**Kick-off: 5-inch FPV drone frame kit**

Freestyle pilots who build their own quadcopters want a frame that can be seen at dusk. We will sell them an X-layout frame kit with lit side panels whose colours are set from a phone. Motors, propellers, flight electronics and battery are the buyer's. Plan for 3,000 kits a year at a works cost of 60 euros, with tooling spread over three years.

**Targets**
- Bare kit at most 250 g. Without propellers it packs into 250 x 250 x 70 mm.
- Each motor pulls 15 N. The buyer's equipment weighs about 650 g, including a 250 g battery and a 160 g action camera.
- Propellers measure up to 129.5 mm, with blades at least 18 mm above the arm. They clear the frame by 3 mm or more.
- The lights draw 3.3 W from the 22.2 V battery.
- Ready to fly, it survives a 1 m drop onto grass.
- A broken arm is changed with hand tools, leaving the flight stack in place. The stack's USB socket is reached without tools.
- Dry weather only, but grass and grit stay off the electronics.

**It must fit**
- Motors: four M3 screws on a 16 mm circle.
- Flight stack: M3 on 30.5 or 20 mm squares, 36 x 36 mm, 18 mm high.
- Video transmitter: M2 on 25.5 or 20 mm squares, 30 mm wide, 14 mm high. It runs hot.
- Flight camera: 19 or 20 mm wide, M2 side screws, tilting 0 to 45 degrees up. Its lens needs protection in the bag.
- Action camera: two 3 mm fingers, M5 screw.
- Battery: XT60 plug, two 20 mm straps.
- A receiver, two antennas with 3 mm stems, a 21 x 21 mm satellite module and a 9 mm buzzer.

The designer's answer:

## What the loads ask

Frame and equipment come to about 230 + 650 = 880 g. Four motors at 15 N give 60 N, or 60 / 0.88 = 68 m/s², seven times gravity. At that acceleration the battery presses with 0.25 x 68 = 17 N and the action camera with 11 N. A 1 m drop brings 0.88 x 9.81 x 1 = 8.6 J.

## Fitting four propellers round a lit body

The motors sit 114 mm from the centre, on arms 40 degrees off the cross axis. That puts them 175 mm apart across and 147 mm along, so the 129.5 mm propellers pass each other by 17 mm. Behind, at blade height, the tips come to 87.3 - 64.8 = 22.5 mm from the centre line, and the panel's skin stands at 18.6.

| Choice | Taken | Alternative | Why it loses |
|---|---|---|---|
| Arm angle | 40 degrees | 45 degrees, a square X | At 114 mm reach the tips come to 15.9 mm from the centre line, inside the panels. About 122 mm of reach would clear them, with more bending at the root. |
| Arms | four, clamped between two plates | one plate with four arms | One broken arm scraps the plate and strips the whole frame. |
| Sheet for the arms and the two plates that grip them | carbon laminate | phenolic laminate | Phenolic costs far less, but has about a fifth of the strength and a seventh of the stiffness. It fails the drop. |
| Sheet for the other flat pieces | phenolic laminate | carbon laminate | The sheet costs far more. It also conducts and shields antennas. |
| Side panels | snapped onto the standoffs | screwed | Screws put a tool between the pilot and the USB socket. |

The drop decides the sheet for the arms and their two plates, and the cost aim decides the rest. It is the choice with the largest penalty, so the arms are checked first.

## Arms that are clamped, not bolted on

Each arm is 6 mm thick. A rear arm leaves the plates about 45 mm from the centre, where it is 10.7 mm wide. Full thrust gives 15 x 69 = 1,035 N mm on a section modulus of 10.7 x 6² / 6 = 64 mm³, or 16 MPa. At the outer screw hole, 38 mm out, 7.7 mm of width is left. Even without help from the plates the stress there is 15 x 76 / (7.7 x 6² / 6) = 25 MPa. Carbon laminate breaks at around 500 MPa in bending. With a modulus near 50 GPa and a mean width of 9.8 mm the tip rises 15 x 69³ / (3 x 50,000 x 176) = 0.19 mm. Phenolic, at around 100 MPa and 7 GPa, would let it rise 1.3 mm, which is soft for a flight controller to tune.

The 3 mm bottom and middle plates grip each root with two M3 screws. The inner screws stand on the 30.5 mm square and run on upward as the stack's posts, 18 mm above the floor. Flush press nuts in the middle plate hold them. The four roots butt on a central key. The front arms carry a spur that lies on the bottom plate and braces them against twisting. Front and rear arms need one outline each, because a flat arm turned over serves the other side.

## Room for the electronics and the straps

Six 22 mm standoffs set the height between floor and top plate. The light boards stand 38.4 mm apart beside the stack and 31 mm apart over the video transmitter. The transmitter lies on a heat sink whose fins hang through a window in the middle plate.

The top plate is 2 mm thick. With the battery's 17 N in the middle of the 50.7 mm span between standoffs, the stress at its window is (17 x 50.7 / 4) / (19.1 x 2² / 6) = 17 MPa. The ledges of the side panels leave gaps of 23 and 22.5 mm, through which the 20 mm straps pass.

## A nose that guards and tilts the camera

Two 5.5 mm thick nose pieces in 7075 stand either side of the flight camera and take the first knock. They hold silicone dampers, in which an ABS cradle turns on 4.5 mm trunnions. Two screws run in curved slots that end at 0 and 45 degrees. Their washers sink 0.4 mm into the 3.2 mm dampers, and that friction holds the tilt. A 10 g camera 5 mm off the pivot needs 0.01 x 68 x 5 = 3.4 N mm. The joint should hold about 100 N mm, an estimate still to be tested.

Rubber pads in the cradle grip a 19 mm camera and peel off for a 20 mm one. A soft cap wedges between the nose pieces and covers the lens. The action camera stands above on a soft three-pronged mount. Aluminium spacers in its flange let the screws clamp on metal.

## Lights and wiring

Each side has three light boards with 15 LEDs, and the belly has five more. At 5 mA a colour, 35 LEDs take 35 x 3 x 0.005 x 5 = 2.6 W. Converter and resistor losses bring that to about 3.3 W, or 0.15 A from the battery. A 0.5 A fuse on the plug guards the thin pair that feeds the light controller. Two cable ties hold the pair below the straps. Three-core leads run from the controller to each side, with a loop of slack for taking a panel off.

The XT60 plug points up at the tail on a deck that leans back 22 degrees. Its main leads go forward over the buzzer and the transmitter.

## Making 3,000 a year

| Pieces | Material | Process | What it asks of the shape |
|---|---|---|---|
| Arms, bottom and middle plates | carbon fibre laminate | routed | flat outlines, inside corners generally 1.5 mm or more |
| Top plate, key, mount strips | phenolic laminate | routed | the same |
| Nose pieces | aluminium 7075-T6 | milled | pockets with 1.6 mm corners |
| Heat sink | aluminium 6063-T6 | sawn from extrusion, drilled, anodised | one constant section |
| Side panels, cradle, plug holder, receiver bay and flap, satellite seat | ABS | injection moulded | thin walls, draft, slides for cross holes |
| Feet, lens cap, action mount, antenna seats, buzzer holder | TPU | injection moulded | draft; soft parts grip by being slightly tight |
| Light guides, belly cover | PC | injection moulded | pockets that locate the LEDs |
| Dampers | silicone | compression moulded | a flange that seats in the nose piece |
| Battery and camera pads; tape under the controller | rubber; foam | die cut | flat, self-adhesive |
| Light boards, controller | FR4 | soldered boards | flat seats |

Printing would avoid the moulds, but 12,000 feet and 6,000 faceted panels a year repay them. Screws, press nuts, inserts, standoffs, spacers, plug, fuse and ties are bought.

## Building and opening it

1. Fit the belly light and the light controller to the bottom plate, then lay on the key and arms.
2. Add the middle plate with its nuts, heat sink and standoffs, and tighten the arm and stack screws from below.
3. Drop in the buzzer holder and snap on the lit panels.
4. Lower the finished tail over the rear standoffs, then tie and plug in the leads while the top is open.
5. Slide the top plate under the plug holder's lip and screw it down.
6. Push the nose in from the front and screw it to the bottom plate. Add the action mount, strips, pad, feet and cap.

## Check against the brief

| Target | Verdict |
|---|---|
| 250 g | Estimated at 230 g, or 237 g with the four loose stack screws in the bag; to be weighed. |
| 250 x 250 x 70 mm | Met: 213 long with the cap on, 206 over the feet, 58 high. |
| 15 N a motor | Met for the arm's strength: 25 MPa at its outer screw hole. The plates' lobes, the press nuts' hold and the stiffness are to be tested. |
| Battery 17 N, action camera 11 N | Top plate met at 17 MPa. Soft camera mount to be tested. |
| Propellers clear by 3 mm | Met: 3.8 at the front intakes. Blades set lower than 18 mm would come closer. |
| Lights 3.3 W | Not shown yet. The 5 V rail takes 0.55 x 5 = 2.75 W and the input resistor 0.1 W, so the converter must reach 2.75 / 3.2 = 86%. If it measures less, full white has to be dimmed. The controller has a Bluetooth module for the phone, but the app that sets the colours isn't shown, and visibility at dusk is to be tested. |
| 1 m drop | Not shown for the arms flat on four feet, missed there for the top plate, missed on one arm, and the weakest point. An arm breaks at 15 x 500 / 25 = 300 N, and has then stored 300 N x 3.7 mm / 2 = 0.56 J. Four arms take 2.2 of the 8.6 J, and the rest asks feet and grass to give 6.4 / 1,200 = 0.005 m. That give has to be measured, and so has the arm's strength at its screw hole, which weakens the laminate by more than the lost width. The phenolic top plate gives way sooner. It reaches 100 MPa when the battery presses with 17 x 100 / 17 = 100 N, at 100 / 0.25 = 400 m/s². To stay below that the landing force may be only 0.88 x 400 = 352 N, and feet and grass must give about 8.6 / 352 = 0.024 m. If one arm takes it all, they must give 8.0 / 300 = 0.027 m. These are the least lengths, for a push at full force throughout; if it rises evenly from nothing, they double. The foot is only 10 mm high, so a flat landing may break the top plate, and one on a single arm may break the arm. Before release the top plate has to become thicker, and the feet taller and softer or the arms stronger, until these sums close. Both landings are to be tested. |
| Arm change | To be tested. Two screws hold an arm, and a 30.5 mm stack stays on its other three posts. With a 20 mm stack a third screw passes through the arm. Drawing a front arm out past the nose is to be tried. |
| USB without tools | Met by layout: a panel pulls off sideways. The force that its clips ask of the hand is to be tested. |
| Grass and grit | To be tested. The panels shield the sides; nothing is sealed. |
| Flight stack and transmitter | Met for size, except for a 36 mm stack on the 20 mm square; the transmitter's temperature is to be tested. The lights' thin pair crosses over the stack, and has to be lifted into the 2 mm between an 18 mm stack and the strap. A stack on the 20 mm square takes four more M3 x 30 screws, which lie in the kit's bag, and is held by its own nuts. If its boards are 36 mm wide they meet the posts of the 30.5 mm square, which then have to give way to four more M3 x 12 screws. These aren't in the kit yet. Above a 14 mm transmitter and under a 2 mm strap, 4 mm is left for the main leads. That passes 14 AWG but not 12 AWG. |
| Camera tilt | 45 degrees met for bodies that reach up to 6.5 mm behind their screws. Deeper ones may meet the light controller or its leads, and are to be tested. |
| Motors, action camera, plug, straps, antennas, satellite module, buzzer | Met for size: motor holes on a 16 mm circle, finger slots from 3.1 mm, a 5.3 mm bore for the M5 screw, a supplied XT60, strap gaps of 22.5 mm or more and a 21.4 mm tray. The antenna bores, from 2.5 mm, the 8.8 mm buzzer cup and the tray's crush ribs, 20.7 mm apart, are tight on purpose. The soft grips, and the lens cap's hold in the bag, are to be tested. |
| Receiver | Has its own bay at the tail, to be tried with usual receivers. |
| 60 euros | Not costed, and the carbon sheet adds to it. Parts, assembly and the moulds' share over 9,000 kits have to be priced before release. Phenolic for the other flat pieces, arms that serve both sides, the sawn heat sink and moulding serve it. |

The carbon arms and plates are the trade-off that the drop asks for. A phenolic arm would break at 60 N with 60 N x 5.3 mm / 2 = 0.16 J stored, so that even flat on four feet the feet and grass would have to give 8.0 / 240 = 0.033 m. Carbon costs more and adds about 12 g; flight and drop tests have to confirm it.

It also conducts. The top plate therefore stays phenolic, and the receiver, its antennas and the satellite module sit in plastic behind the carbon plates. The light controller lies on foam tape as large as its board, and silicone covers the belly board's solder pads, 1.3 mm under the bottom plate. Bare contacts under the buyer's stack have to be kept off the middle plate. The controller's phone antenna lies only about 2 mm above carbon, so its range is to be tested, and that of the other antennas with it.

design.py (build123d, millimetres) builds the pieces and their assembly, and ends with product, the parts list, where each made piece names the folder of its shop programs. Part 1 of 2:

FILE: design.py
"""5-inch FPV quadcopter frame kit, X layout, with lit side panels. The nose points to -y and its left side is +x."""
from functools import cache
from math import cos, radians, sin, tan

from build123d import *


# ---- Thicknesses and levels
FOOT_H, ARM_T, PLATE_T, DECK_T, POST_H, PAD_T = 10, 6, 3, 2, 22, 1.5
Z_ARM = FOOT_H
Z_BOTTOM = Z_ARM - PLATE_T
Z_MIDDLE = Z_ARM + ARM_T
Z_FLOOR = Z_MIDDLE + PLATE_T
Z_TOP = Z_FLOOR + POST_H
Z_DECK = Z_TOP + DECK_T
M2_CLEAR, M3_CLEAR, M5_CLEAR, TAPPING_PILOT = 2.2, 3.2, 5.3, 1.7
INSIDE_R, OUTSIDE_R = 1.5, 0.6  # corners of routed outlines
DRAFT = 1
SOFT_GRIP = 0.2  # a side, where a soft moulding grips
KNURL_GRIP = 0.04  # a side; the knurl's crests bite 0.15 and are not drawn

# ---- Arms: u along the arm from the frame's centre, v across it toward the frame's long axis
ARM_ANGLE, ARM_REACH = 40, 114  # the tips of 5.1-inch propellers pass the side panels by 3 or more
MOTOR_CIRCLE, MOTOR_BORE = 16, 6  # 2306 motor face: four M3 on a 16 circle, and the opening under its turning shaft
DROP_U, DROP_R = (8.3, 11), (0.8, 1.6)  # drop-shaped hole for the foot's peg, from the motor axis
MOTOR_PAD = [(-14.5, 4.2, 14), (-8, 8.2, 2), (-3, 8.2), (-0.2, 6.4), (2, 8.6), (8.5, 8.6), (15, 2.7)]
ROOT_U = 10  # the roots butt on the key
ROOT_OUTER = [(ROOT_U, -5), (12, -6.8), (24, -6.8, 20), (48, -6.2, 20)]
ROOT_INNER = [(30, 7, 5), (13, 7), (ROOT_U, 5)]
REAR_SHANK = [(36, 4.5, 8)]
FRONT_SPUR = [(47.5, 4.7, 4), (39.3, 18, 5), (38.5, 23.3, 2), (34.5, 24.8, 2), (31.2, 21.2, 2), (32.7, 16.3, 2), (39, 9, 2), (37.5, 5, 2)]  # its tip stands clear of the light controller
FRONT_BOLT_U, REAR_BOLT_U, BOLT_V = 39, 38, -0.5
STACK, MINI_STACK = 30.5, 20  # flight stack patterns, M3
KEY_PLAY, KEY_BORE = 0.05, 6

# ---- Plates: half outlines from nose to tail
POST_X, POST_Y, POST_D = 11.4, (-26.4, 24.3, 73.3), 5
NOSE_SCREW_X, NOSE_TOP_Y, NOSE_FOOT_Y = 14.2, -49.7, -56.5
LOBES = [(20, -27.7, 5), (27, -29.5, 5), (30.7, -32.3), (41.7, -27.3), (23, -10.5, 3), (23, 10.5, 3), (41, 25.5), (30.5, 31), (24, 26, 4), (18.5, 25.5, 3)]
MIDDLE_HALF = [(14.5, -31.3, 2), *LOBES, (15.5, 30, 4), (15.5, 64, 5), (15, 68, 5), (15, 76.3), (13, 78.5)]
BOTTOM_HALF = [(9, -76), (11.3, -73.5), (11.3, -61.3), (17.2, -61.3), (17.2, -55, 3), (14.3, -51, 3), (14.3, -30.5, 3), (23.5, -27.7, 5), *LOBES[2:-1], (17, 21.5, 3), (8.5, 21.5, 2), (5, 33, 2)]
BOTTOM_WINDOW = [(5, -72), (7, -69), (7, -64)]
TOP_HALF = [(15.3, -53.3), (17.2, -51.5), (17.2, -47), (16, -43.5), (16, -12), (14.8, -10), (14.8, 12), (16.5, 14), (16.5, 29), (15.3, 32),
            (15.3, 40), (13, 45), (13, 63), (15.5, 69), (15.5, 76), (13, 78.5)]
TOP_WINDOW = [(-5.5, 3), (0, -1), (5, 8), (5, 14), (2.5, 21), (-5.5, 10.5)]
GILL_Y, GILL_L, GILL_W, GILL_ANGLE = (36, 42, 48), 10, 3, -35
CSK_D = 6.8  # ISO 10642 M3
NUT_D, NUT_FLANGE_D, NUT_SEAT_D, NUT_FLANGE_T = 4.2, 5.5, 5.7, 1  # flush press nut M3
INSERT_D, INSERT_L, LIMITER_D = 3, 4, 4.5  # M2 inserts for the belly light; spacers that take a screw's load through a soft moulding
VTX_Y, VTX_PATTERNS = 48, (20, 25.5)  # video transmitter patterns, M2
SINK_W, SINK_L, SINK_T, FINS, FIN_T, FIN_H, FIN_PITCH = 30, 31, 2, 5, 1.4, 4.5, 3.1
SINK_SCREW_X = 11.5  # its own two screws leave both transmitter patterns free
SINK_HEAD_D, SINK_HEAD_SUNK = 4.5, 0.2  # ISO 10642 M2; the heads lie under the face that the transmitter rests on
SINK_CSK_D = SINK_HEAD_D + 2 * SINK_HEAD_SUNK
SINK_WINDOW, STACK_WINDOW = (14.6, 33), (11, 11)
STRIP = [(10.4, -53.3), *TOP_HALF[:3], (15.5, -44), (15.5, -24.5), (13.5, -22.5), (9.3, -22.5), (7.8, -24), (7.8, -28), (10.4, -30.5)]

# ---- Battery pad
PAD_R = 0.5
PAD = [(-11, -19.5), (-9, -19.5), (-5.8, -13), (-5.8, -4), (6.5, -12.5), (9, -19.5), (11, -19.5), (11, 14), (7.3, 18), (7.3, 29), (10, 32), (10, 66), (6.5, 71.5),
       (3.3, 71.5), (3.3, 62.5), (-3.3, 62.5), (-3.3, 71.5), (-6.5, 71.5), (-10, 66), (-10, 32), (-7.3, 29), (-7.3, 18), (-11, 14)]
PAD_WINDOWS = [[(-5.7, 2), (0, -2), (5.3, 8), (5.3, 14), (4.2, 17), (4.2, 26.5), (1, 29), (1, 20), (-5.7, 10.5)], [(-3.5, 36), (4.3, 30.7), (4.3, 48), (-3.5, 53.5)]]

# ---- Feet: (u from the motor axis, v, z), mirrored in v
FOOT_STEP, FOOT_RIM = 9.3, 15.2
FOOT_WALL = [(-0.6, 6), (-0.6, 7.3), (1.8, 10.5), (9, 10.5), (18.7, 2), (17.3, 1)]
FOOT_BODY = [(-5, 4, Z_ARM), (-0.6, 7, Z_ARM), (2, 10, Z_ARM), (8.8, 10, Z_ARM), (16.9, 2.8, Z_ARM), (2, 10, 9), (8.8, 10, 9), (16.9, 2.8, 7),
             (-4.6, 3, 2), (14, 3.6, 3.3), (-3, 4.2, 1), (1.5, 3, 0), (9, 2.6, 0)]
FOOT_HEAD_D, FOOT_HEAD_Z, FOOT_RELIEF_Z, PEG_TOP, PEG_BORE = 6.2, 8, 5.5, 15, 1.7
PEG_GRIP, PEG_RIB_R, PEG_RIB_H = 0.04, 0.45, 3.5  # the peg is snug, and its three ribs do the gripping

# ---- Nose pieces: outlines in (y, z)
NOSE_X, NOSE_WEB_X, NOSE_OUT_X = 11.5, 14, 17
NOSE_RAIL = [(-60, Z_DECK), (-76.8, 36.8), (-85.3, 20), (-83.5, 13), (-78.3, Z_BOTTOM)]
NOSE = [(-46, Z_TOP), (-53.9, Z_TOP), (-55.9, Z_DECK), *[(*p, 0) for p in NOSE_RAIL], (-64.5, Z_BOTTOM), (-62, Z_ARM), (-46, Z_ARM), (-46, 15), (-59.5, 15), (-51.5, 31.5), (-46, 31.5)]
NOSE_RECESS = [(-40, 29), (-52.7, 29), (-52.7, 37), (-70, 37), (-75, 35), (-82.7, 19.7), (-81.3, 14.3), (-79, 11.8), (-65, 11.8), (-61, 15.1), (-40, 15.1)]
NOSE_WINDOW = [(-80, 19.3), (-73.5, 13), (-64, 13), (-54, 33.5), (-67, 33.5), (-74.7, 30.7)]
NOSE_R, NOSE_BEVEL, NOSE_INNER_BEVEL = 1.6, 1, 1.5
NOSE_TOP_THREAD, NOSE_FOOT_THREAD = 10, 6  # both run through
REBATE_W, REBATE_DEPTH = 0.8, 1  # seat of the damper's flange

# ---- Flight camera cradle, about its pivot; it takes a 19 or 20 mm camera with M2 side screws
PIVOT_Y, PIVOT_Z, TILT = -68, 27.5, 45
CRADLE_X, CAMERA_HALF, TRUNNION_D, TRUNNION_L, SOCKET_DEPTH, LOCK_R, LOCK_DEPTH = 11.3, 10, 4.5, 1.6, 1.8, 12, 7.2
CAMERA_BACK, CAMERA_PAIR, CAMERA_CSK_D = 5.5, 16, 4.2  # one screw a side, or a pair, behind the pivot: the cap clears a lens 16 ahead of them
CAMERA_PAD, CAMERA_PAD_HOLE, CAMERA_PAD_R, CAMERA_PAD_T, ROOM_DRAFT = 9, 3, 1, 0.6, 0.6  # pads grip a 19 mm camera, and peel off for a 20
CRADLE_BACK = [(2.5, -14.3), (8.7, -11.2), (10.2, -5), (10.2, 6), (11.5, 9), (11.5, 14.5)]
CRADLE_FRONT = [(9, 14.4), (3, 12.5), (-3.5, 3.5), (-3.5, -10), (-2.5, -14.1)]
COMB_PITCH, COMB_TIPS, COMB_Z, COMB_T = 2.9, (6, 5, 4, 4, 5, 6), 11, 1.5
DAMPER_X, DAMPER_RIM_X, LOCK_SQUEEZE, WASHER_T = 14.5, 16, 0.4, 0.5  # the lock screws' washers sink into the dampers
LOCK_SLOT, LOCK_END = 2.5, 0.7  # the arc's width, and the degrees that its play takes off each end
DAMPER_RIM = [(-65.2, 15), (-63.4, 15), (-54.9, 32.5), (-57.7, 32.5)]
DAMPER_SLOTS = [(PIVOT_Y - 0.2, PIVOT_Z - 1, 75), (-71.5, 22.3, -30), (-62.5, 30.3, -20)]  # y, z, angle
DAMPER_SLOT_L = 4.4

# ---- Lens cap: (x, y, z), mirrored in x
CAP = [(10, -69, 43.2), (11.6, -68, 41.3), (10.6, -79, 38.2), (5.6, -89.2, 21.6), (11.3, -82.5, 33), (11.2, -86.6, 18), (5, -87.6, 16.5), (11.3, -80.3, 8.3), (11.6, -74, 7.7)]
CAP_EAR = [(10.6, -79, 38.2), (14.8, -77.6, 38), (14.8, -79.3, 34.6), (11.3, -82.5, 33), (14.5, -75, 38.6), (10.6, -72.5, 40.6), (10.6, -77, 33), (14.8, -77, 34)]
CAP_ROOM = [(9.3, -78, 36.8), (5, -86.8, 22.3), (9.8, -81, 32), (9.8, -84, 20), (9.8, -78.7, 10.3), (9.9, -69, 41.3), (10.2, -60, 41.6), (10.2, -60, 9.3)]
CAP_BACK = [(-69, 47), (-69, 40.5), (-76.3, 33), (-81.7, 19.3), (-76.5, 12), (-76.5, 2), (-50, 2), (-50, 47)]
CAP_PIPS, PIP_GRIP = [(-73.8, 37.3), (-77.7, 10.5)], 0.35
CAP_NOTCH = [(3.4, -76), (7, -67)]
CAP_SCOOP = [(4.3, -85.2, 17.2), (6, -80.5, 10), (4.8, -92, 17.5), (7, -92, 9)]

# ---- Action camera mount: three prongs for 3 mm fingers and an M5 screw
FLANGE_T, MOUNT_X, PRONG_T, FINGER_GAP = 1, 10.1, 3, 3.2
Z_STRIP = Z_DECK + FLANGE_T
BORE_Y, BORE_Z, HEAD_D, HEAD_DEPTH, NUT_AF, NUT_DEPTH = -45, 51.8, 9, 3.6, 8, 3.6
CLAMP_L, CLAMP_PITCH = 18, 0.8
PRONGS = [(-53, Z_STRIP), (-52.8, 53), (-47.5, 57.8), (-43.5, 57.8), (-40.3, 56), (-37, 51.5), (-36, Z_STRIP)]
PRONG_HEEL = [(-40, Z_STRIP), (-38.5, 52), (-31, 45.5), (-30.8, Z_STRIP)]
CHIN = [(5.4, -58.4, Z_STRIP), (8.7, -55.2, 52.7), (7, -56, Z_DECK), (9.5, -53.3, Z_DECK), (9.5, -50, Z_DECK)]
CHIN_SIDE = [(-54, Z_STRIP), (-53.6, 53), (-50, 53), (-50, Z_STRIP)]
SLOT_FRONT_Y = -52.8  # the slots clear a finger's 7.5 radius

# ---- Side panels: outlines in (y, z), facets as (x, y, z)
PANEL_WALL, WALL_SHIFT, GUIDE_T, GUIDE_SHIFT, LENS_PLAY = 1.2, 0.6, 1.1, 1.2, 0.15
SKIN_X, WAIST_X, BLADE_X, ROOT_X = 18.6, 19.3, 20, 18
# That leaves 42.2 between the walls and 38.4 between
# the light boards, and a wider speed controller passes under the edge with its motor leads
SHOULDER_X, FLARE_X, STACK_ARCH_Z = 22.3, 24, 26
CHIN_BLADE = [(-69.4, 12.6), (-69.4, 11.3), (-50.4, 11.3)]
PANEL = [(-57.5, Z_TOP), (-54.5, 35.5), (-56.5, 27), (-60, 15.8), (-68, 13.8), *CHIN_BLADE, (-44.5, Z_MIDDLE), (-36.8, Z_MIDDLE), (-27.5, STACK_ARCH_Z),
         (23.5, STACK_ARCH_Z), (29, 23.3), (34, 23.3), (42, 35.1), (62.4, 35.1), (62.9, 30.9), (52.5, 20.4), (53.5, 17.7), (62.5, 17), (66.5, 14.5),
         (67, 11), (74.5, 6), (79.7, 10.6), (81, 20.5), (87.3, 34), (79.5, Z_TOP)]
SKID_Z, SKID_LEAN = 19, 8.5  # the skin leans in below this level, by this angle
FACETS = {
    "intake": [(21, -55, 35.5), (23, -57, 27), (21.3, -61, 14), (19.7, -37.5, 29), (ROOT_X, -60, 43), (ROOT_X, -22, 43), (ROOT_X, -34, 26), (ROOT_X, -48, 10.3),
               (SKIN_X, -70.2, 11), (SKIN_X, -70.2, 13), (SKIN_X, -50, 11), (12, -71, 10), (12, -48, 10), (12, -58, 43)],
    "waist": [(WAIST_X, -46, 14), (WAIST_X, -44, 22), (WAIST_X, -30, 37.5), (WAIST_X, -20, 37.5), (WAIST_X, -20, 14), (12, -52, 10), (12, -50, 28), (12, -32, 46), (12, -14, 46), (12, -14, 10)],
    "shoulder": [(SHOULDER_X, -24.2, 30.3), (SHOULDER_X, -17, 39.7), (SHOULDER_X, 22.5, 39.7), (SHOULDER_X, 23, 33.2), (SHOULDER_X, 6, 27.5), (SHOULDER_X, 4, 20), (SHOULDER_X, -20, 20), (21, 21.5, 20),
                 (ROOT_X, -28.6, 30.3), (ROOT_X, -20, 43.5), (ROOT_X, 29, 43.5), (ROOT_X, 30.2, 33.2), (ROOT_X, 29, 20), (ROOT_X, -24, 20)],
    "front flare": [(FLARE_X, -27.5, STACK_ARCH_Z), (FLARE_X, -18, STACK_ARCH_Z), (FLARE_X, -27, 24.7), (FLARE_X, -18, 24.7), (22, -23, 28.6), (22, -17, 28.8), (22, -14, 24.7),
                    (ROOT_X, -29.8, 27.5), (ROOT_X, -17, 28.8), (ROOT_X, -41, 13.5), (ROOT_X, -14, 24.7), (ROOT_X, -26, 13.5)],
    "rear flare": [(FLARE_X, 9, STACK_ARCH_Z), (FLARE_X, 23.5, STACK_ARCH_Z), (FLARE_X, 9, 24.7), (FLARE_X, 23.5, 24.7), (22, 5, 29.3), (21, 21, 30.3), (22, 3.5, 24.7),
                   (ROOT_X, 5, 29.3), (ROOT_X, 28, 30.3), (ROOT_X, 36, 22), (ROOT_X, 3.5, 22)],
    "blade": [(BLADE_X, 62.7, 20.8), (BLADE_X, 74, 23.3), (BLADE_X, 74, 30.3), (BLADE_X, 63.2, 28.5), (ROOT_X, 55, 17), (ROOT_X, 68, 16.5), (ROOT_X, 82, 21.5), (ROOT_X, 91, 36.7), (ROOT_X, 63, 30.7)],
    "arch rib": [(19.5, 54.5, 20.7), (19.5, 64.5, 30.5), (ROOT_X, 74, 37), (ROOT_X, 64, 32.7), (ROOT_X, 51, 19.7), (ROOT_X, 55, 18.3), (ROOT_X, 66, 29.3)],
}
DENT_DEPTH = 0.3
DENTS = {
    "brow": [(-22.3, 31.6), (-16.3, 38.9), (12.5, 38.9), (12.5, 37), (-14.8, 36.7), (-19.6, 31.6)],
    "cheek": [(-14, 27), (1.5, 27), (2.8, 30.4), (-5.5, 30.4), (-3.3, 28), (-8.5, 30.2), (-14, 29.3)],
    "upper tick": [(-28, 35.2), (-26.5, 37.3), (-24.8, 37.1), (-26.1, 35.2)],
    "lower tick": [(-42.7, 17.8), (-41, 19.2), (-39.4, 19.1), (-40.8, 17.2)],
    "bar": [(30.5, 33), (39, 33), (40.3, 35), (30.5, 35)],
    "rail": [(47.5, 39.2), (69, 39.2), (74, 40.4), (49, 40.4)],
    "corner": [(69.5, 37), (82.4, 37), (79, 39.7)],
    "blade": [(65.3, 29.3), (68.5, 31.9), (83.5, 35), (75.5, 31.5)],
}
LAMP_Y, LAMP_Z, LAMP_PITCH, LAMP_ANGLE = -33.3, 27.1, 7, 47  # the slanted row of three windows
LAMP = [(-4.2, -1.9), (1.2, -2.3), (3.2, 0.5), (2.2, 2.1), (-1.4, 2.2)]
LIGHT_SLITS = [[(-14.4, 33), (-3.5, 34.4), (-3.5, 35.8), (-12.8, 35.6)], [(-24, 29.5), (-19.6, 29.3), (19.5, 35.7), (17.5, 37.5), (14.5, 36.3), (-19.6, 30.7), (-24, 30.9)],
               [(32.3, 36.8), (43, 36.8), (45, 39), (33.5, 39)], [(46.5, 36.8), (65, 36.8), (66.4, 38.5), (48, 38.5)]]
GUIDE = [(-43.6, 19.3), (-42, 17.8), (-37.7, 17.8), (-27.5, 28.7), (-23.5, 28.7), (-20.5, 27.3), (21, 34.1), (28, 35.1), (68, 35.1), (68, 39.9), (29, 39.9), (20, 39), (-2, 36.7),
         (-14.5, 36.7), (-18, 33), (-23, 32.2), (-25.8, 35.4), (-30.7, 35.5), (-40, 24.9)]
LEDGE_X, LEDGE_T, LEDGES = 15.3, 0.9, [(-45, -31.2), (-21.6, -10), (13, 42), (64.5, 68.5)]  # the two long gaps take 20 mm battery straps
CLIP_W, CLIP_BORE, CLIP_MOUTH, CLIP_H, CLIP_RIB = 7.2, 5.2, 4.3, 3, 1.2  # clips on the three standoffs
CLIP_Z = (Z_TOP - CLIP_H, 28.5, 21)
VANE, VANE_Z, VANE_T = [(16.2, -58.3), (16.2, -52), (24, -56), (24, -44)], 23.5, 1  # splits the air intake

# ---- Light boards and their seats
BOARD_T, BOARD_DEPTH = 0.8, PANEL_WALL + GUIDE_T  # a board's lit face lies on the back of the light guide
LED_POCKET, POCKET_SHIFT, CAPACITOR_S = (4.3, 2.6), -0.55, -2.1  # each LED nests in the guide with its capacitor
# Each bar in (s along, t across): its outline, its LEDs, the middle of its lit face in the left panel, and its slope
SHORT_BAR = dict(outline=[(-10.5, -3.2), (10.5, -3.2), (10.5, 3.2), (-10.5, 3.2)], leds=[(k * LAMP_PITCH, 0) for k in (-1, 0, 1)],
                 at=(WAIST_X - BOARD_DEPTH, LAMP_Y, LAMP_Z), angle=LAMP_ANGLE)
SLIT_BAR = dict(outline=[(-21, -2.5), (21, -2.5), (21, 2.5), (2, 5.2), (-15, 5.2), (-21, 2.5)], leds=[(-10.5, 2.6), *[(7 * k - 17.5, 0) for k in range(6)]],
                at=(SHOULDER_X - BOARD_DEPTH, 0, 33.2), angle=9.3)
LONG_BAR = dict(outline=[(-19.5, -2.4), (19.5, -2.4), (19.5, 2.4), (-19.5, 2.4)], leds=[(6.8 * k, 0) for k in range(-2, 3)],
                at=(SKIN_X - BOARD_DEPTH, 49.5, 37.5), angle=0)  # 31 apart, for a video transmitter 30.5 wide
BAR_PAD_IN, BAR_PAD_PITCH = 1.1, 1.3  # solder pads on the back, at both ends of a light board
BELLY_L, BELLY_W, BELLY_H, BELLY_WALL, BELLY_RIB, BELLY_SCREW_Y, BELLY_EAR_D, BELLY_EAR_T, BELLY_WASHER_T = 53.4, 9.4, 4.2, 1.1, (30, 1, 1), 29.4, 6.4, 1.5, 0.3
BELLY_SEAT = BELLY_H - BELLY_WALL - BELLY_RIB[2]
LEAD_HOLE, LEAD_HOLE_D, GROMMET_BORE = (0, -22), 6.5, 5.2  # passes a three-way JST SH plug, 4 x 2.8
CONTROLLER_W, CONTROLLER_L, CONTROLLER_T, CONTROLLER_Y, TAPE_T = 19, 34, 1, -44, 1
CORE_D, PAIR_D, SOCKET_PITCH = 0.6, 0.8, 1  # 30 and 28 AWG wire, as JST SH contacts take
TAPE, TAPE_R = (CONTROLLER_W, CONTROLLER_L), 1  # it keeps the whole board off the carbon plate
SOCKETS = {"battery": (-5.5, 4), "belly": (5.2, 4), "left": (5.2, 9.6), "right": (-5.2, 9.6)}  # JST SH, on the controller
TIE_W, TIE_T, TIE_HEAD, TIE_Z = 2.5, 1, (5, 3.6, 4.7), (32.5, 36)  # cable ties on the front and the middle right standoff

# ---- Tail. The plug deck leans back; the plug and the satellite seat lie square to it
DECK_TILT, PLUG_Y, PLUG_Z = 22, 86.7, 45.1
PLUG_DECK = Plane(origin=(0, PLUG_Y, PLUG_Z), x_dir=(1, 0, 0), z_dir=(0, sin(radians(DECK_TILT)), cos(radians(DECK_TILT))))
PLUG_W, PLUG_D, PLUG_UP, PLUG_DOWN, PIN_PITCH, PIN_D, PIN_TAIL = 15.8, 8.2, 3.7, 12.3, 7.2, 3.5, 4  # XT60 male
PLUG_FLANGE, PLUG_SCREW_X, CUP_L = (26, 8.2, 2), 10.7, 3
FUSE_D, FUSE_L = 3, 7.5  # the lights' fuse lies between the plug's tails
HOLDER_T, TONGUE_T = 3.3, 2
HOLDER = [(10, 78.8, Z_DECK), (10, 78.9, 44.6), (15, 79.7, Z_DECK), (14.9, 79.9, 44.6), (15.7, 81, 38), (15.7, 91, 38), (14.8, 93, 38)]
HOLDER_TOP = [(10.2, 80.5), (14.5, 83.5), (15.2, 90.3), (14, 92.6)]
HOLDER_BEAK = [(5.5, 73.8, Z_DECK), (5.4, 73.9, Z_DECK + 1), (8.9, HOLDER_TOP[0][1], Z_DECK)]
HOLDER_ROOM_X, HOLDER_ROOM_Y, HOLDER_SKIRT = 13.5, 80.9, [(80, Z_DECK), (85, 40), (100, 39)]
BAY_X, BAY_FRONT_Y, BAY_BACK_Y, BAY_Z, BAY_WALL, BAY_DRAFT = 13.2, 79.3, 96, Z_MIDDLE, 1.4, 0.6
SLEEVE_D, SLEEVE_Z, BOSS_DEPTH, BOSS_Y = 7.6, CLIP_Z[2] + CLIP_H, 9.3, (79.8, 87.5)
PILOT_DEPTH, WELL_WALL = 13.6, 1.2  # under the plug deck
FLAP_Y, FLAP_Z, FLAP_R, FLAP_T, FLAP_PLAY, FLAP_SWING = 82, 18.2, 2.2, 1.4, 0.25, 115
FLAP_HALF, FLAP_L = BAY_X - BAY_WALL - FLAP_PLAY, BAY_BACK_Y - BAY_WALL - FLAP_PLAY - FLAP_Y
HINGE_PIN_D, HINGE_PIN_L, HINGE_SEAT_D, KNUCKLE_W = 1.5, 4, 1.55, 2.4
LATCH_ROOT_X, LATCH_T, LATCH_H, LATCH_GAP, LATCH_RIB, LATCH_SWING = -9, 1.6, 4.8, 1.5, 1.4, 5  # a spring arm along the flap's free edge, rooted on a cross rib
HOOK_X, HOOK_Z, HOOK_H, HOOK_BITE = (1.8, 5.4), -0.6, 2.2, 0.8  # its square hook, about the hinge
TRAY_IN, TRAY_WALL, TRAY_H, TRAY_Y, TRAY_DENT = 21.4, 1.4, 5, 29, (8, 0.3)  # seat for a 21 x 21 satellite module
TRAY_GRIP, TRAY_RIB_R = 20.7, 0.6  # between its crush ribs
ANTENNA_X, ANTENNA_Z, SPIGOT_D, BARB_D = 8.5, 20.7, 4.8, 6.2
ANTENNA_BORE = [(1.25, -3), (1.4, 12), (1.65, 20)]  # radius, length: it grips a 3 mm antenna stem
BACK_HOLES = [(ANTENNA_X, ANTENNA_Z), (-ANTENNA_X, ANTENNA_Z), (0, 29)]
ANTENNA = [(3.8, 2.6), (3.8, 3.8), (3.1, 4.5), (3.1, 5.2), (3.8, 5.9), (3.8, 8), (4.8, 12), (4.8, 17), (4.2, 19), (2.8, 20)]  # radius, length from the bay's back
BUZZER_D, BUZZER_WALL, BUZZER_H, BUZZER_T = 8.8, 1.2, 6, CLIP_Z[2] - Z_FLOOR + 0.3  # soft cup that grips a 9 mm buzzer


# ---------------------------------------------------------------- Sketch and solid helpers
def both_sides(half):
    """A half outline and its mirror image in x."""
    return [*half, *[(-x, *rest) for x, *rest in reversed(half)]]


def both_edges(half):
    """A half outline and its mirror image in y."""
    return [*half, *[(x, -y, *rest) for x, y, *rest in reversed(half)]]


def square(pitch, y=0):
    return [(i * pitch / 2, y + j * pitch / 2) for i in (-1, 1) for j in (-1, 1)]


def anticlockwise(points):
    points = [(p[0], p[1]) for p in points]
    area = sum(a[0] * b[1] - b[0] * a[1] for a, b in zip(points, points[1:] + points[:1]))
    return points if area > 0 else points[::-1]


def rounded(points, inside=INSIDE_R, outside=OUTSIDE_R):
    """A face with rounded corners. A third number in a point is that corner's own radius."""
    corners = [Vector(p[0], p[1]) for p in points]
    turn = 1 if anticlockwise(points)[0] == tuple(points[0][:2]) else -1
    with BuildSketch() as face:
        Polygon(anticlockwise(points))
        for k, (point, corner) in enumerate(zip(points, corners)):
            convex = (corner - corners[k - 1]).cross(corners[(k + 1) % len(corners)] - corner).Z * turn > 0
            if radius := point[2] if len(point) > 2 else outside if convex else inside:
                fillet(face.vertices().sort_by_distance(corner)[0], radius)
    return face.sketch


def window(points, radius=INSIDE_R):
    return rounded(points, radius, radius)


def across(points, x0, x1):
    """An outline in (y, z) drawn out from x0 to x1."""
    with BuildPart() as prism:
        with BuildSketch(Plane.YZ.offset(x0)):
            Polygon(anticlockwise(points))
        extrude(amount=x1 - x0)
    return prism.part


def lean(height, angle=DRAFT):
    return height * tan(radians(angle))


def from_arm(u, v):
    return Vector(u, v).rotate(Axis.Z, ARM_ANGLE)


def to_arm(x, y):
    return Vector(x, abs(y)).rotate(Axis.Z, -ARM_ANGLE)


def deck_z(y, below=0):
    """Height of the plug deck, or of a plane parallel under it."""
    return PLUG_Z - lean(y - PLUG_Y, DECK_TILT) - below / cos(radians(DECK_TILT))


POSTS = [(side * POST_X, y) for y in POST_Y for side in (1, -1)]
LOBE_BOLTS = [(side * from_arm(u, BOLT_V).X, way * from_arm(u, BOLT_V).Y) for u, way in ((FRONT_BOLT_U, -1), (REAR_BOLT_U, 1)) for side in (1, -1)]
NOSE_FOOT_SCREWS = both_sides([(NOSE_SCREW_X, NOSE_FOOT_Y)])
MOUNT_SCREWS = both_sides([(NOSE_SCREW_X, NOSE_TOP_Y), (POST_X, POST_Y[0])])
SINK_SCREWS = both_sides([(SINK_SCREW_X, VTX_Y)])
BELLY_SCREWS = [(0, -BELLY_SCREW_Y), (0, BELLY_SCREW_Y)]


# ---------------------------------------------------------------- Sheet pieces
def drop(grow=0):
    """The drop-shaped hole, about the motor axis."""
    (u0, u1), (r0, r1) = DROP_U, [r + grow for r in DROP_R]
    s = (r1 - r0) / (u1 - u0)
    c = (1 - s * s) ** 0.5
    with BuildSketch() as face:
        Polygon(anticlockwise(both_edges([(u0 - r0 * s, r0 * c), (u1 - r1 * s, r1 * c)])))
        for u, r in ((u0, r0), (u1, r1)):
            with Locations((u, 0)):
                Circle(r)
    return face.sketch


def arm_outline(shank):
    pad = [(ARM_REACH + u, -v, *r) for u, v, *r in both_edges(MOTOR_PAD)]
    return rounded([*ROOT_OUTER, *pad, *shank, *ROOT_INNER])


def arm(shank, bolt_u):
    with BuildPart() as piece:
        with BuildSketch():
            add(arm_outline(shank))
            with Locations((ARM_REACH, 0)):
                add(drop(), mode=Mode.SUBTRACT)
                Circle(MOTOR_BORE / 2, mode=Mode.SUBTRACT)
                with PolarLocations(MOTOR_CIRCLE / 2, 4, 45):
                    Circle(M3_CLEAR / 2, mode=Mode.SUBTRACT)
            with Locations((bolt_u, BOLT_V), *[to_arm(p / 2, p / 2) for p in (STACK, MINI_STACK)]):
                Circle(M3_CLEAR / 2, mode=Mode.SUBTRACT)
        extrude(amount=ARM_T)
    return piece.part


def make_front_arm():
    """Its spur lies on the bottom plate and braces it against twisting."""
    return arm(FRONT_SPUR, FRONT_BOLT_U)


def make_rear_arm():
    return arm(REAR_SHANK, REAR_BOLT_U)


def make_arm_key():
    """Four flats take the thrust of the arm roots."""
    flat = [from_arm(ROOT_U - KEY_PLAY, v) for v in (-5.5, 5.5)]
    with BuildPart() as piece:
        with BuildSketch():
            add(rounded(both_sides(both_edges([(p.X, p.Y) for p in reversed(flat)]))))
            Circle(KEY_BORE / 2, mode=Mode.SUBTRACT)
        extrude(amount=ARM_T)
    return piece.part


def make_bottom_plate():
    with BuildPart() as piece:
        with BuildSketch():
            add(rounded(both_sides(BOTTOM_HALF)))
            add(window(both_sides(BOTTOM_WINDOW)), mode=Mode.SUBTRACT)
            with Locations(*square(STACK), *square(MINI_STACK), *LOBE_BOLTS, *NOSE_FOOT_SCREWS):
                Circle(M3_CLEAR / 2, mode=Mode.SUBTRACT)
            with Locations(LEAD_HOLE):
                Circle(LEAD_HOLE_D / 2, mode=Mode.SUBTRACT)
            with Locations(*POSTS[:2]):  # a key reaches the front standoffs' screws through these
                Circle(M3_CLEAR / 2, mode=Mode.SUBTRACT)
            with Locations(*BELLY_SCREWS):
                Circle(INSERT_D / 2, mode=Mode.SUBTRACT)
        extrude(amount=PLATE_T)
    return piece.part


def make_middle_plate():
    with BuildPart() as piece:
        with BuildSketch():
            add(rounded(both_sides(MIDDLE_HALF)))
            RectangleRounded(*STACK_WINDOW, INSIDE_R, mode=Mode.SUBTRACT)
            with Locations((0, VTX_Y)):
                RectangleRounded(*SINK_WINDOW, INSIDE_R, mode=Mode.SUBTRACT)
            with Locations(*square(MINI_STACK), *POSTS, (0, POST_Y[2])):  # the last lets the buzzer's sound out
                Circle(M3_CLEAR / 2, mode=Mode.SUBTRACT)
            with Locations(*[p for pitch in VTX_PATTERNS for p in square(pitch, VTX_Y)], *SINK_SCREWS):
                Circle(M2_CLEAR / 2, mode=Mode.SUBTRACT)
        extrude(amount=PLATE_T)
        with Locations(*[(*p, PLATE_T) for p in square(STACK) + LOBE_BOLTS]):
            CounterBoreHole(NUT_D / 2, NUT_SEAT_D / 2, NUT_FLANGE_T)
    return piece.part


def make_top_plate():
    with BuildPart() as piece:
        with BuildSketch():
            add(rounded(both_sides(TOP_HALF)))
            add(window(TOP_WINDOW), mode=Mode.SUBTRACT)
            with Locations(*[(0.4, y) for y in GILL_Y]):
                SlotOverall(GILL_L, GILL_W, rotation=GILL_ANGLE, mode=Mode.SUBTRACT)
            with Locations(*MOUNT_SCREWS):
                Circle(M3_CLEAR / 2, mode=Mode.SUBTRACT)
        extrude(amount=DECK_T)
        with Locations(*[(*p, DECK_T) for p in POSTS[2:]]):
            CounterSinkHole(M3_CLEAR / 2, CSK_D / 2, counter_sink_angle=90)
    return piece.part


def make_mount_strip():
    """Spreads the screws' load over the flange of the action camera mount."""
    with BuildPart() as piece:
        with BuildSketch():
            add(rounded(STRIP))
            with Locations(*MOUNT_SCREWS[:2]):
                Circle(M3_CLEAR / 2, mode=Mode.SUBTRACT)
        extrude(amount=DECK_T)
    return piece.part


# ---------------------------------------------------------------- Aluminium pieces
def bevel(a, b, x, size):
    """The wedge that a 45 degree bevel takes off the edge a-b of the face at x. Size is negative on a face that looks to -x."""
    a, b = Vector(0, *a), Vector(0, *b)
    along = (b - a).normalized()
    inward = Vector(1, 0, 0).cross(along) * abs(size)
    section = [Vector(x + size, 0, 0) + 2 * inward, Vector(x - 2 * size, 0, 0) - inward, Vector(x + size, 0, 0) - inward]
    with BuildPart() as wedge:
        ConvexPolyhedron([end + p for end in (a - 6 * along, b + 6 * along) for p in section])
    return wedge.part


def damper_outline(grow=0):
    with BuildSketch() as face:
        add(window(NOSE_WINDOW, NOSE_R))
        if grow:
            offset(amount=grow)
    return face.sketch


@cache
def make_nose_left():
    with BuildPart() as piece:
        extrude(Plane.YZ.offset(NOSE_X) * rounded(NOSE, NOSE_R), NOSE_OUT_X - NOSE_X)
        extrude(Plane.YZ.offset(NOSE_WEB_X) * window(NOSE_RECESS, NOSE_R), NOSE_OUT_X, mode=Mode.SUBTRACT)
        extrude(Plane.YZ * damper_outline(), NOSE_OUT_X, mode=Mode.SUBTRACT)
        extrude(Plane.YZ * damper_outline(REBATE_W), NOSE_X + REBATE_DEPTH, mode=Mode.SUBTRACT)
        edges = list(zip(NOSE_RAIL, NOSE_RAIL[1:]))
        add([bevel(a, b, NOSE_OUT_X, NOSE_BEVEL) for a, b in edges], mode=Mode.SUBTRACT)
        add([bevel(a, b, NOSE_X, -NOSE_INNER_BEVEL) for a, b in edges[1:]], mode=Mode.SUBTRACT)
        with BuildSketch(Plane.XY.offset(Z_TOP)):  # M3 for the top plate
            with Locations((NOSE_SCREW_X, NOSE_TOP_Y)):
                Circle(1.5)
        extrude(amount=-NOSE_TOP_THREAD, mode=Mode.SUBTRACT)
        with BuildSketch(Plane.XY.offset(Z_ARM)):  # M3 for the bottom plate
            with Locations(NOSE_FOOT_SCREWS[0]):
                Circle(1.5)
        extrude(amount=NOSE_FOOT_THREAD, mode=Mode.SUBTRACT)
    return piece.part


def other_hand(left):
    with BuildPart() as piece:
        mirror(left, about=Plane.YZ)
    return piece.part


def make_nose_right():
    return other_hand(make_nose_left())


def sink_section():
    """(x, z) of the extrusion: a base with fins under it."""
    fins = [((k - (FINS - 1) / 2) * FIN_PITCH + side * FIN_T / 2, z) for k in range(FINS) for side, z in ((-1, 0), (-1, -FIN_H), (1, -FIN_H), (1, 0))]
    return [(-SINK_W / 2, SINK_T), (-SINK_W / 2, 0), *fins, (SINK_W / 2, 0), (SINK_W / 2, SINK_T)]


def make_heat_sink():
    with BuildPart() as piece:
        with BuildSketch(Plane.XZ):
            Polygon(anticlockwise(sink_section()))
        extrude(amount=SINK_L / 2, both=True)
        with Locations(*[p for pitch in VTX_PATTERNS for p in square(pitch)]):
            Hole(M2_CLEAR / 2)
        with Locations(*both_sides([(SINK_SCREW_X, 0, SINK_T)])):
            CounterSinkHole(M2_CLEAR / 2, SINK_CSK_D / 2, counter_sink_angle=90)
    return piece.part


# ---------------------------------------------------------------- Nose mouldings
@cache
def make_damper_left():
    with BuildPart() as piece:
        extrude(Plane.YZ.offset(CRADLE_X) * damper_outline(SOFT_GRIP), DAMPER_X - CRADLE_X)
        extrude(Plane.YZ.offset(CRADLE_X) * damper_outline(REBATE_W - 0.1), NOSE_X + REBATE_DEPTH - CRADLE_X)
        add(across(DAMPER_RIM, DAMPER_X, DAMPER_RIM_X))
        with BuildSketch(Plane.YZ):
            for y, z, angle in DAMPER_SLOTS:
                with Locations((y, z)):
                    SlotOverall(DAMPER_SLOT_L, M2_CLEAR, rotation=angle)
            with BuildLine():  # the lock screw runs in this arc, whose ends stop the tilt
                path = CenterArc((PIVOT_Y, PIVOT_Z), LOCK_R, -90 - LOCK_END, 2 * LOCK_END - TILT)
            SlotArc(path, LOCK_SLOT)
        extrude(amount=DAMPER_X, mode=Mode.SUBTRACT)
        with BuildSketch(Plane.YZ):  # socket of the trunnion
            with Locations((PIVOT_Y, PIVOT_Z)):
                Circle(TRUNNION_D / 2)
        extrude(amount=CRADLE_X + SOCKET_DEPTH, mode=Mode.SUBTRACT)
    return piece.part


def make_damper_right():
    return other_hand(make_damper_left())


CAMERA_SCREWS = [(CAMERA_BACK, k * CAMERA_PAIR / 2) for k in (-1, 0, 1)]


def make_camera_cradle():
    """The camera is screwed tight to its cheeks, with the heads sunk flush; then the cradle is set between the dampers."""
    back, front = CRADLE_BACK[-1], CRADLE_FRONT[0]
    with BuildPart() as piece:
        add(across(CRADLE_BACK + CRADLE_FRONT, -CRADLE_X, CRADLE_X))
        with BuildSketch(Plane.XZ.offset(-back[0])):  # the camera's room, which widens to the front
            with Locations((0, (COMB_Z - CAMERA_HALF) / 2)):
                Rectangle(2 * CAMERA_HALF, COMB_Z + CAMERA_HALF)
        extrude(amount=2 * back[0], taper=-ROOM_DRAFT, mode=Mode.SUBTRACT)
        with BuildSketch(Plane.XZ.offset(-front[0])):  # ahead of the bridge only the cheeks stand
            with Locations((0, COMB_Z)):
                Rectangle(2 * (CAMERA_HALF + lean(back[0] - front[0], ROOM_DRAFT)), COMB_Z)
        extrude(amount=2 * back[0], taper=-ROOM_DRAFT, mode=Mode.SUBTRACT)
        for k, tip in enumerate(COMB_TIPS):  # cooling comb over the camera
            with Locations(((k - (len(COMB_TIPS) - 1) / 2) * COMB_PITCH, 0, 0)):
                ConvexPolyhedron(both_sides([(COMB_T / 2, front[0] + 0.5, COMB_Z + 0.1), (COMB_T / 2, front[0] + 0.5, front[1]), (COMB_T / 2 - 0.1, tip, COMB_Z + 0.3), (COMB_T / 2 - 0.1, tip, COMB_Z + 1.4)]))
        for side in (1, -1):
            face = Plane(origin=(side * CRADLE_X, 0, 0), x_dir=(0, side, 0), z_dir=(side, 0, 0))
            with BuildSketch(face):
                Circle(TRUNNION_D / 2)
            extrude(amount=TRUNNION_L)
            with BuildSketch(face):
                with Locations((0, -LOCK_R)):
                    Circle(TAPPING_PILOT / 2)
            extrude(amount=-LOCK_DEPTH, mode=Mode.SUBTRACT)
            with Locations(*[face * Pos(side * y, z) for y, z in CAMERA_SCREWS]):
                CounterSinkHole(M2_CLEAR / 2, CAMERA_CSK_D / 2, CRADLE_X, 90)
        with BuildSketch(Plane.YZ):  # the trunnions are cored
            Circle(M2_CLEAR / 2)
        extrude(amount=NOSE_OUT_X, both=True, mode=Mode.SUBTRACT)
    return piece.part


def make_camera_pad():
    with BuildPart() as piece:
        with BuildSketch():
            RectangleRounded(CAMERA_PAD, CAMERA_PAD, CAMERA_PAD_R)
            RectangleRounded(CAMERA_PAD_HOLE, CAMERA_PAD_HOLE, CAMERA_PAD_R, mode=Mode.SUBTRACT)
        extrude(amount=CAMERA_PAD_T)
    return piece.part


@cache
def cap_hollow():
    """All that is open to the back of the lens cap."""
    rail = [(-50, Z_DECK), *NOSE_RAIL, (-50, Z_BOTTOM)]
    with BuildPart() as hollow:
        ConvexPolyhedron(both_sides(CAP_ROOM))
        add(across(CAP_BACK, -CAP[1][0] - 0.1, CAP[1][0] + 0.1))
        add([across(rail, NOSE_X + 0.1, 20), across(rail, -20, -NOSE_X - 0.1)])
        with BuildSketch(Plane.XY.offset(Z_TOP - 5)):
            Polygon(anticlockwise(both_sides(CAP_NOTCH)))
        extrude(amount=10)
    return hollow.part


def make_lens_cap():
    """Four pips wedge between the nose pieces, and its ears lie on their brows."""
    with BuildPart() as piece:
        ConvexPolyhedron(both_sides(CAP))
        for side in (1, -1):
            ConvexPolyhedron([(side * x, y, z) for x, y, z in CAP_EAR])
        add(cap_hollow(), mode=Mode.SUBTRACT)
        ConvexPolyhedron(both_sides(CAP_SCOOP), mode=Mode.SUBTRACT)
        for side in (1, -1):
            for y, z in CAP_PIPS:
                ConvexPolyhedron([(side * x, y + i * w, z + j * h) for x, w, h in ((NOSE_X - 0.5, 1, 0.7), (NOSE_X + PIP_GRIP, 0.4, 0.3)) for i, j in square(2)])
    return piece.part


def make_action_mount():
    def drafted(profile):
        return [(MOUNT_X - lean(z - Z_STRIP), y, z) for y, z in profile]

    with BuildPart() as piece:
        with BuildSketch(Plane.XY.offset(Z_DECK)):
            add(rounded(both_sides([*STRIP[1:-1], (6, -30)])))
            with Locations(*MOUNT_SCREWS):  # the screws clamp through limiters, which leave the flange a light squeeze
                Circle(LIMITER_D / 2, mode=Mode.SUBTRACT)
        extrude(amount=FLANGE_T + SOFT_GRIP)
        for corners in (drafted(PRONGS), drafted(PRONG_HEEL), CHIN + drafted(CHIN_SIDE)):
            ConvexPolyhedron(both_sides(corners))
        with BuildSketch(Plane.XY.offset(Z_STRIP)):
            with Locations(*both_sides([((PRONG_T + FINGER_GAP) / 2, SLOT_FRONT_Y)])):
                Rectangle(FINGER_GAP - 0.1, 25, align=(Align.CENTER, Align.MIN))
        extrude(amount=15, taper=-0.6, mode=Mode.SUBTRACT)
        with Locations(Plane(origin=(MOUNT_X, BORE_Y, BORE_Z), z_dir=(1, 0, 0))):
            CounterBoreHole(M5_CLEAR / 2, HEAD_D / 2, HEAD_DEPTH)
        with BuildSketch(Plane.YZ.offset(-MOUNT_X)):  # captive nut
            with Locations((BORE_Y, BORE_Z)):
                RegularPolygon(NUT_AF / 2 - SOFT_GRIP, 6, major_radius=False)
        extrude(amount=NUT_DEPTH, mode=Mode.SUBTRACT)
    return piece.part


# ---------------------------------------------------------------- Side panels and lights
@cache
def faceted():
    with BuildPart() as solid:
        with BuildSketch(Plane.XZ):
            Polygon((0, -10), (SKIN_X - lean(SKID_Z + 10, SKID_LEAN), -10), (SKIN_X, SKID_Z), (SKIN_X, 55), (0, 55))
        extrude(amount=110, both=True)
        for corners in FACETS.values():
            ConvexPolyhedron(corners)
    return solid.part


def skin(depth=0):
    """All that lies behind the left panel's faceted face, from the given depth inward."""
    return Pos(-depth, 0, 0) * faceted()


@cache
def behind(depth, shift):
    """All that lies behind a wall of that depth. The shifts keep its thickness where the facets are steep."""
    with BuildPart() as room:
        add(Pos(0, shift, 0) * skin(depth))
        add(Pos(0, -shift, 0) * skin(depth), mode=Mode.INTERSECT)
        add(Pos(0, 0, -WALL_SHIFT) * skin(depth), mode=Mode.INTERSECT)
    return room.part


def light_windows(shrink=0):
    lamps = [Vector(LAMP_Y, LAMP_Z) + Vector(k * LAMP_PITCH, 0).rotate(Axis.Z, LAMP_ANGLE) for k in (-1, 0, 1)]
    with BuildSketch() as face:
        with Locations(*lamps):
            Polygon(anticlockwise(LAMP))
        for slit in LIGHT_SLITS:
            Polygon(anticlockwise(slit))
        if shrink:
            offset(amount=-shrink, kind=Kind.INTERSECTION)
    return Plane.YZ * face.sketch


def panel_clip(y, z):
    """Two spring jaws snap round a standoff from the side, and a rib between them stops on it. All have draft toward their tips."""
    tip, root, half, mouth = -3.3, 12, CLIP_W / 2, CLIP_MOUTH / 2
    with BuildPart() as clip:
        with BuildSketch(Plane.XY.offset(z)):
            with Locations((POST_X, y)):
                Polygon(anticlockwise(both_edges([(tip, half), (root, half + lean(root - tip))])))
                Polygon(anticlockwise(both_edges([(tip, mouth + 0.7), (-1.9, mouth), (root, mouth - 0.15)])), mode=Mode.SUBTRACT)
                Polygon(anticlockwise(both_edges([(0, CLIP_RIB / 2 - 0.05), (root, CLIP_RIB / 2 + 0.1)])))
                Circle(CLIP_BORE / 2, mode=Mode.SUBTRACT)
        extrude(amount=CLIP_H)
        with BuildSketch(Plane.XZ.offset(-y)):
            with Locations((POST_X, z + CLIP_H / 2)):
                Polygon(anticlockwise(both_edges([(-4, CLIP_H / 2 - lean(10)), (6, CLIP_H / 2), (root, CLIP_H / 2 + lean(6))])))
        extrude(amount=CLIP_W, both=True, mode=Mode.INTERSECT)
    return clip.part


@cache
def make_panel_left():
    """It pulls off sideways by hand, which opens the stack's USB socket and solder pads."""
    with BuildPart() as inside:
        add([panel_clip(y, z) for y, z in zip(POST_Y, CLIP_Z)])
        for y0, y1 in LEDGES:  # ledges under the top plate
            ConvexPolyhedron([(x, y + way * d, z) for x, d in ((LEDGE_X, lean(6)), (LEDGE_X + 6, 0)) for y, way in ((y0, 1), (y1, -1)) for z in (Z_TOP, Z_TOP - LEDGE_T - lean(6) + d)])
        add(across([*CHIN_BLADE, (CHIN_BLADE[-1][0], CHIN_BLADE[0][1])], NOSE_OUT_X, 25))  # a rib backs the blade against the nose piece
        ConvexPolyhedron([(x, y, VANE_Z + way * (VANE_T / 2 + lean(x - VANE[0][0]))) for x, y in VANE for way in (1, -1)])
    with BuildPart() as dents:
        add([across(corners, ROOT_X, 25) for corners in DENTS.values()])
        add(skin(DENT_DEPTH), mode=Mode.SUBTRACT)
    with BuildPart() as piece:
        add(across(PANEL, 5, 25))
        add(skin(), mode=Mode.INTERSECT)
        add(behind(PANEL_WALL, WALL_SHIFT) - inside.part, mode=Mode.SUBTRACT)
        add(dents.part, mode=Mode.SUBTRACT)
        extrude(light_windows(), 25, mode=Mode.SUBTRACT)
    return piece.part


def make_panel_right():
    return other_hand(make_panel_left())


def bar_seat(bar, side=1):
    """Where the lit face of a light board lies in a panel; its normal points outward."""
    (x, y, z), angle = bar["at"], radians(bar["angle"])
    return Plane(origin=(side * x, y, z), x_dir=(0, cos(angle), sin(angle)), z_dir=(side, 0, 0))


def right_hand(bar):
    """A light board's outline and LEDs as they lie in the right panel."""
    return bar | {key: [(s, -t) for s, t in bar[key]] for key in ("outline", "leds")}


def bar_end(bar):
    """From the middle of a light board to its solder pads."""
    return max(s for s, _ in bar["outline"]) - BAR_PAD_IN


@cache
def led_pockets():
    with BuildPart() as pockets:
        for bar in (SHORT_BAR, SLIT_BAR, LONG_BAR):
            with BuildSketch(bar_seat(bar)):
                with Locations(*[(s + POCKET_SHIFT, t) for s, t in bar["leds"]]):
                    Rectangle(*LED_POCKET)
            extrude(amount=GUIDE_T, both=True)
    return pockets.part


@cache
def make_light_guide_left():
    """A web behind the panel, with a frosted lens in each window. The light boards are glued flat on its back, located by their LEDs in its pockets."""
    with BuildPart() as lenses:
        extrude(light_windows(LENS_PLAY), 25)
        add(skin(), mode=Mode.INTERSECT)
    with BuildPart() as piece:
        add(across(GUIDE, 10, 25))
        add(behind(PANEL_WALL, WALL_SHIFT), mode=Mode.INTERSECT)
        add(lenses.part)
        add(behind(BOARD_DEPTH, GUIDE_SHIFT), mode=Mode.SUBTRACT)
        add(led_pockets(), mode=Mode.SUBTRACT)
    return piece.part

def make_light_guide_right():
    return other_hand(make_light_guide_left())


def light_bar(bar):
    with BuildPart() as piece:
        with BuildSketch():
            Polygon(anticlockwise(bar["outline"]))
        extrude(amount=BOARD_T)
    return piece.part


def make_long_light_bar():
    return light_bar(LONG_BAR)


def make_short_light_bar():
    return light_bar(SHORT_BAR)


def make_slit_light_bar_left():
    """Six LEDs behind the long slit and one behind the triangle."""
    return light_bar(SLIT_BAR)


def make_slit_light_bar_right():
    return light_bar(right_hand(SLIT_BAR))


def make_belly_cover():
    """A shallow diffusing trough, drawn with its rim at z = 0 and its floor upward. The inserts stand through its ears and take the screws' load."""
    with BuildPart() as piece:
        with BuildSketch():
            RectangleRounded(BELLY_L, BELLY_W, 2)
        extrude(amount=BELLY_H, taper=3)
        with BuildSketch():
            SlotCenterToCenter(2 * BELLY_SCREW_Y, BELLY_EAR_D)
            with GridLocations(2 * BELLY_SCREW_Y, 0, 2, 1):
                Circle(INSERT_D / 2 + 0.15, mode=Mode.SUBTRACT)
        extrude(amount=BELLY_EAR_T)
        with BuildSketch():
            RectangleRounded(BELLY_L - 2 * BELLY_WALL, BELLY_W - 2 * BELLY_WALL, 0.6)
        extrude(amount=BELLY_H - BELLY_WALL, taper=3, mode=Mode.SUBTRACT)
        with Locations((0, 0, BELLY_SEAT)):  # two ribs carry the board, with its LEDs between them
            with GridLocations(0, LED_POCKET[1] + BELLY_RIB[1], 1, 2):
                Box(*BELLY_RIB, align=(Align.CENTER, Align.CENTER, Align.MIN))
    return piece.part


def make_light_controller():
    with BuildPart() as piece:
        Box(CONTROLLER_W, CONTROLLER_L, CONTROLLER_T, align=(Align.CENTER, Align.CENTER, Align.MIN))
    return piece.part


def make_foam_tape():
    with BuildPart() as piece:
        with BuildSketch():
            RectangleRounded(*TAPE, TAPE_R)
        extrude(amount=TAPE_T)
    return piece.part


# ---------------------------------------------------------------- Tail mouldings
def under_deck(below, ceiling=60):
    """All that lies under a plane parallel to the plug deck, and under a level ceiling."""
    knee = PLUG_Y + (deck_z(PLUG_Y, below) - ceiling) / tan(radians(DECK_TILT))
    return across([(30, 0), (110, 0), (110, deck_z(110, below)), (max(knee, 31), deck_z(max(knee, 31), below)), (30, ceiling)], -20, 20)


def plug_way(half_x, top, bottom, wall=0):
    """An upright, drafted opening that clears the leaning plug between two depths under the deck. With wall: the outside of a well round it, open to the front."""
    y0, y1 = [PLUG_DECK.from_local_coords((0, way * (PLUG_D / 2 + 0.2), -depth)).Y for way, depth in ((-1, bottom), (1, top))]
    front = y0 + wall / 2
    with BuildPart() as way:
        with BuildSketch(Plane.XY.offset(deck_z(y1, bottom) - 0.5 - wall)):
            with Locations((0, front)):
                Rectangle(2 * (half_x + wall), y1 + wall - front, align=(Align.CENTER, Align.MIN))
        extrude(amount=bottom - top + 8 + wall, taper=-DRAFT)
    return way.part


@cache
def holder_hollow():
    """All that is open under the plug holder."""
    with BuildPart() as hollow:
        with BuildSketch(Plane.XY.offset(Z_DECK - 11)):
            with Locations((0, HOLDER_ROOM_Y - lean(12))):
                Rectangle(2 * (HOLDER_ROOM_X + lean(12)), 30, align=(Align.CENTER, Align.MIN))
        extrude(amount=15, taper=DRAFT)
        add(under_deck(HOLDER_T), mode=Mode.INTERSECT)
        add(across([(60, 20), (60, Z_DECK), *HOLDER_SKIRT, (110, HOLDER_SKIRT[-1][1]), (110, 20)], -25, 25))
    return hollow.part


def make_plug_holder():
    with BuildPart() as piece:
        ConvexPolyhedron(both_sides(HOLDER + [(x, y, deck_z(y)) for x, y in HOLDER_TOP]))
        x, y, _ = HOLDER_BEAK[-1]
        ConvexPolyhedron(both_sides([*HOLDER_BEAK, (x - 0.3, y, deck_z(y))]))
        add(holder_hollow(), mode=Mode.SUBTRACT)
        add(plug_way(PLUG_FLANGE[0] / 2 + 0.2, 0, PLUG_FLANGE[2]) - under_deck(PLUG_FLANGE[2]), mode=Mode.SUBTRACT)
        add(plug_way(PLUG_W / 2 + 0.2, PLUG_FLANGE[2], HOLDER_T), mode=Mode.SUBTRACT)
        with Locations(*[PLUG_DECK.from_local_coords((x, 0, -(PLUG_FLANGE[2] + HOLDER_T) / 2)) for x in (PLUG_SCREW_X, -PLUG_SCREW_X)]):
            Cylinder(M3_CLEAR / 2, 4, mode=Mode.SUBTRACT)
    return piece.part


def make_satellite_seat():
    """Drawn in the plug deck's axes, with its rim at z = 0. The plug's screws clamp its forked tongue."""
    size = TRAY_IN + 2 * TRAY_WALL
    with BuildPart() as piece:
        with BuildSketch():
            with Locations((0, TRAY_Y)):
                RectangleRounded(size, size, 1.5)
        extrude(amount=-TRAY_H, taper=DRAFT)
        with BuildSketch():
            add(rounded(both_sides([(PLUG_W / 2 + 0.2, PLUG_D / 2 + 0.3), (PLUG_W / 2 + 0.2, -3), (BAY_X, -3), (BAY_X, 9), (size / 2 - 1.5, TRAY_Y - size / 2 + 1)]), 0))
            with GridLocations(2 * PLUG_SCREW_X, 0, 2, 1):
                Circle(1.3, mode=Mode.SUBTRACT)
        extrude(amount=-TONGUE_T)
        for x in (-9.5, 9.5):  # gussets under the tongue
            with Locations((x, 0, 0)):
                ConvexPolyhedron(both_sides([(0.7, 11.8, -1), (0.7, 18, -1), (0.6, 13.5, -TRAY_H), (0.6, 18, -TRAY_H)]))
        with BuildSketch(Plane.XY.offset(TRAY_WALL - TRAY_H)):
            with Locations((0, TRAY_Y)):
                RectangleRounded(TRAY_IN, TRAY_IN, 0.5)
        extrude(amount=TRAY_H, taper=-DRAFT, mode=Mode.SUBTRACT)
        with Locations((0, TRAY_Y, TRAY_WALL - TRAY_H)):
            with PolarLocations(TRAY_GRIP / 2 + TRAY_RIB_R, 4):  # crush ribs with a lead-in hold the module
                Cylinder(TRAY_RIB_R, 2.5, align=(Align.CENTER, Align.CENTER, Align.MIN))
                with Locations((0, 0, 2.5)):
                    Cone(TRAY_RIB_R, 0.1, 1, align=(Align.CENTER, Align.CENTER, Align.MIN))
        for side in (1, -1):  # a shallow recess in each flank
            ConvexPolyhedron([(side * (size / 2 + d - lean(-z)), TRAY_Y + way * (TRAY_DENT[0] / 2 + lean(-z)), z) for d in (-TRAY_DENT[1], 1) for way in (1, -1) for z in (0, -TRAY_H)], mode=Mode.SUBTRACT)
        with Locations((0, TRAY_Y - TRAY_IN / 2 + 3, 0)):  # the module's lead leaves through the floor
            Hole(2)
    return piece.part


@cache
def bay_hollow():
    """The receiver's room, open below and to the front."""
    rise = Z_TOP - BAY_Z
    with BuildPart() as hollow:
        with BuildSketch(Plane.XY.offset(BAY_Z)):
            with Locations((0, BAY_BACK_Y - BAY_WALL)):
                Rectangle(2 * (BAY_X - BAY_WALL), BAY_BACK_Y - BAY_WALL - POST_Y[2] - SLEEVE_D / 2 - 0.3, align=(Align.CENTER, Align.MAX))
        extrude(amount=rise + 4, taper=BAY_DRAFT)
        add(under_deck(HOLDER_T + TONGUE_T + BAY_WALL, Z_TOP - BAY_WALL), mode=Mode.INTERSECT)
    return hollow.part


def terminal_well(wall=0):
    """Walls the plug's tails off from the receiver. The buyer's 12 or 14 AWG leads are soldered across the cups and leave forward, rising with the deck,
    over the buzzer and the video transmitter"""
    return plug_way(PLUG_W / 2 + 0.2, HOLDER_T + TONGUE_T, HOLDER_T + TONGUE_T + BOSS_DEPTH, wall)
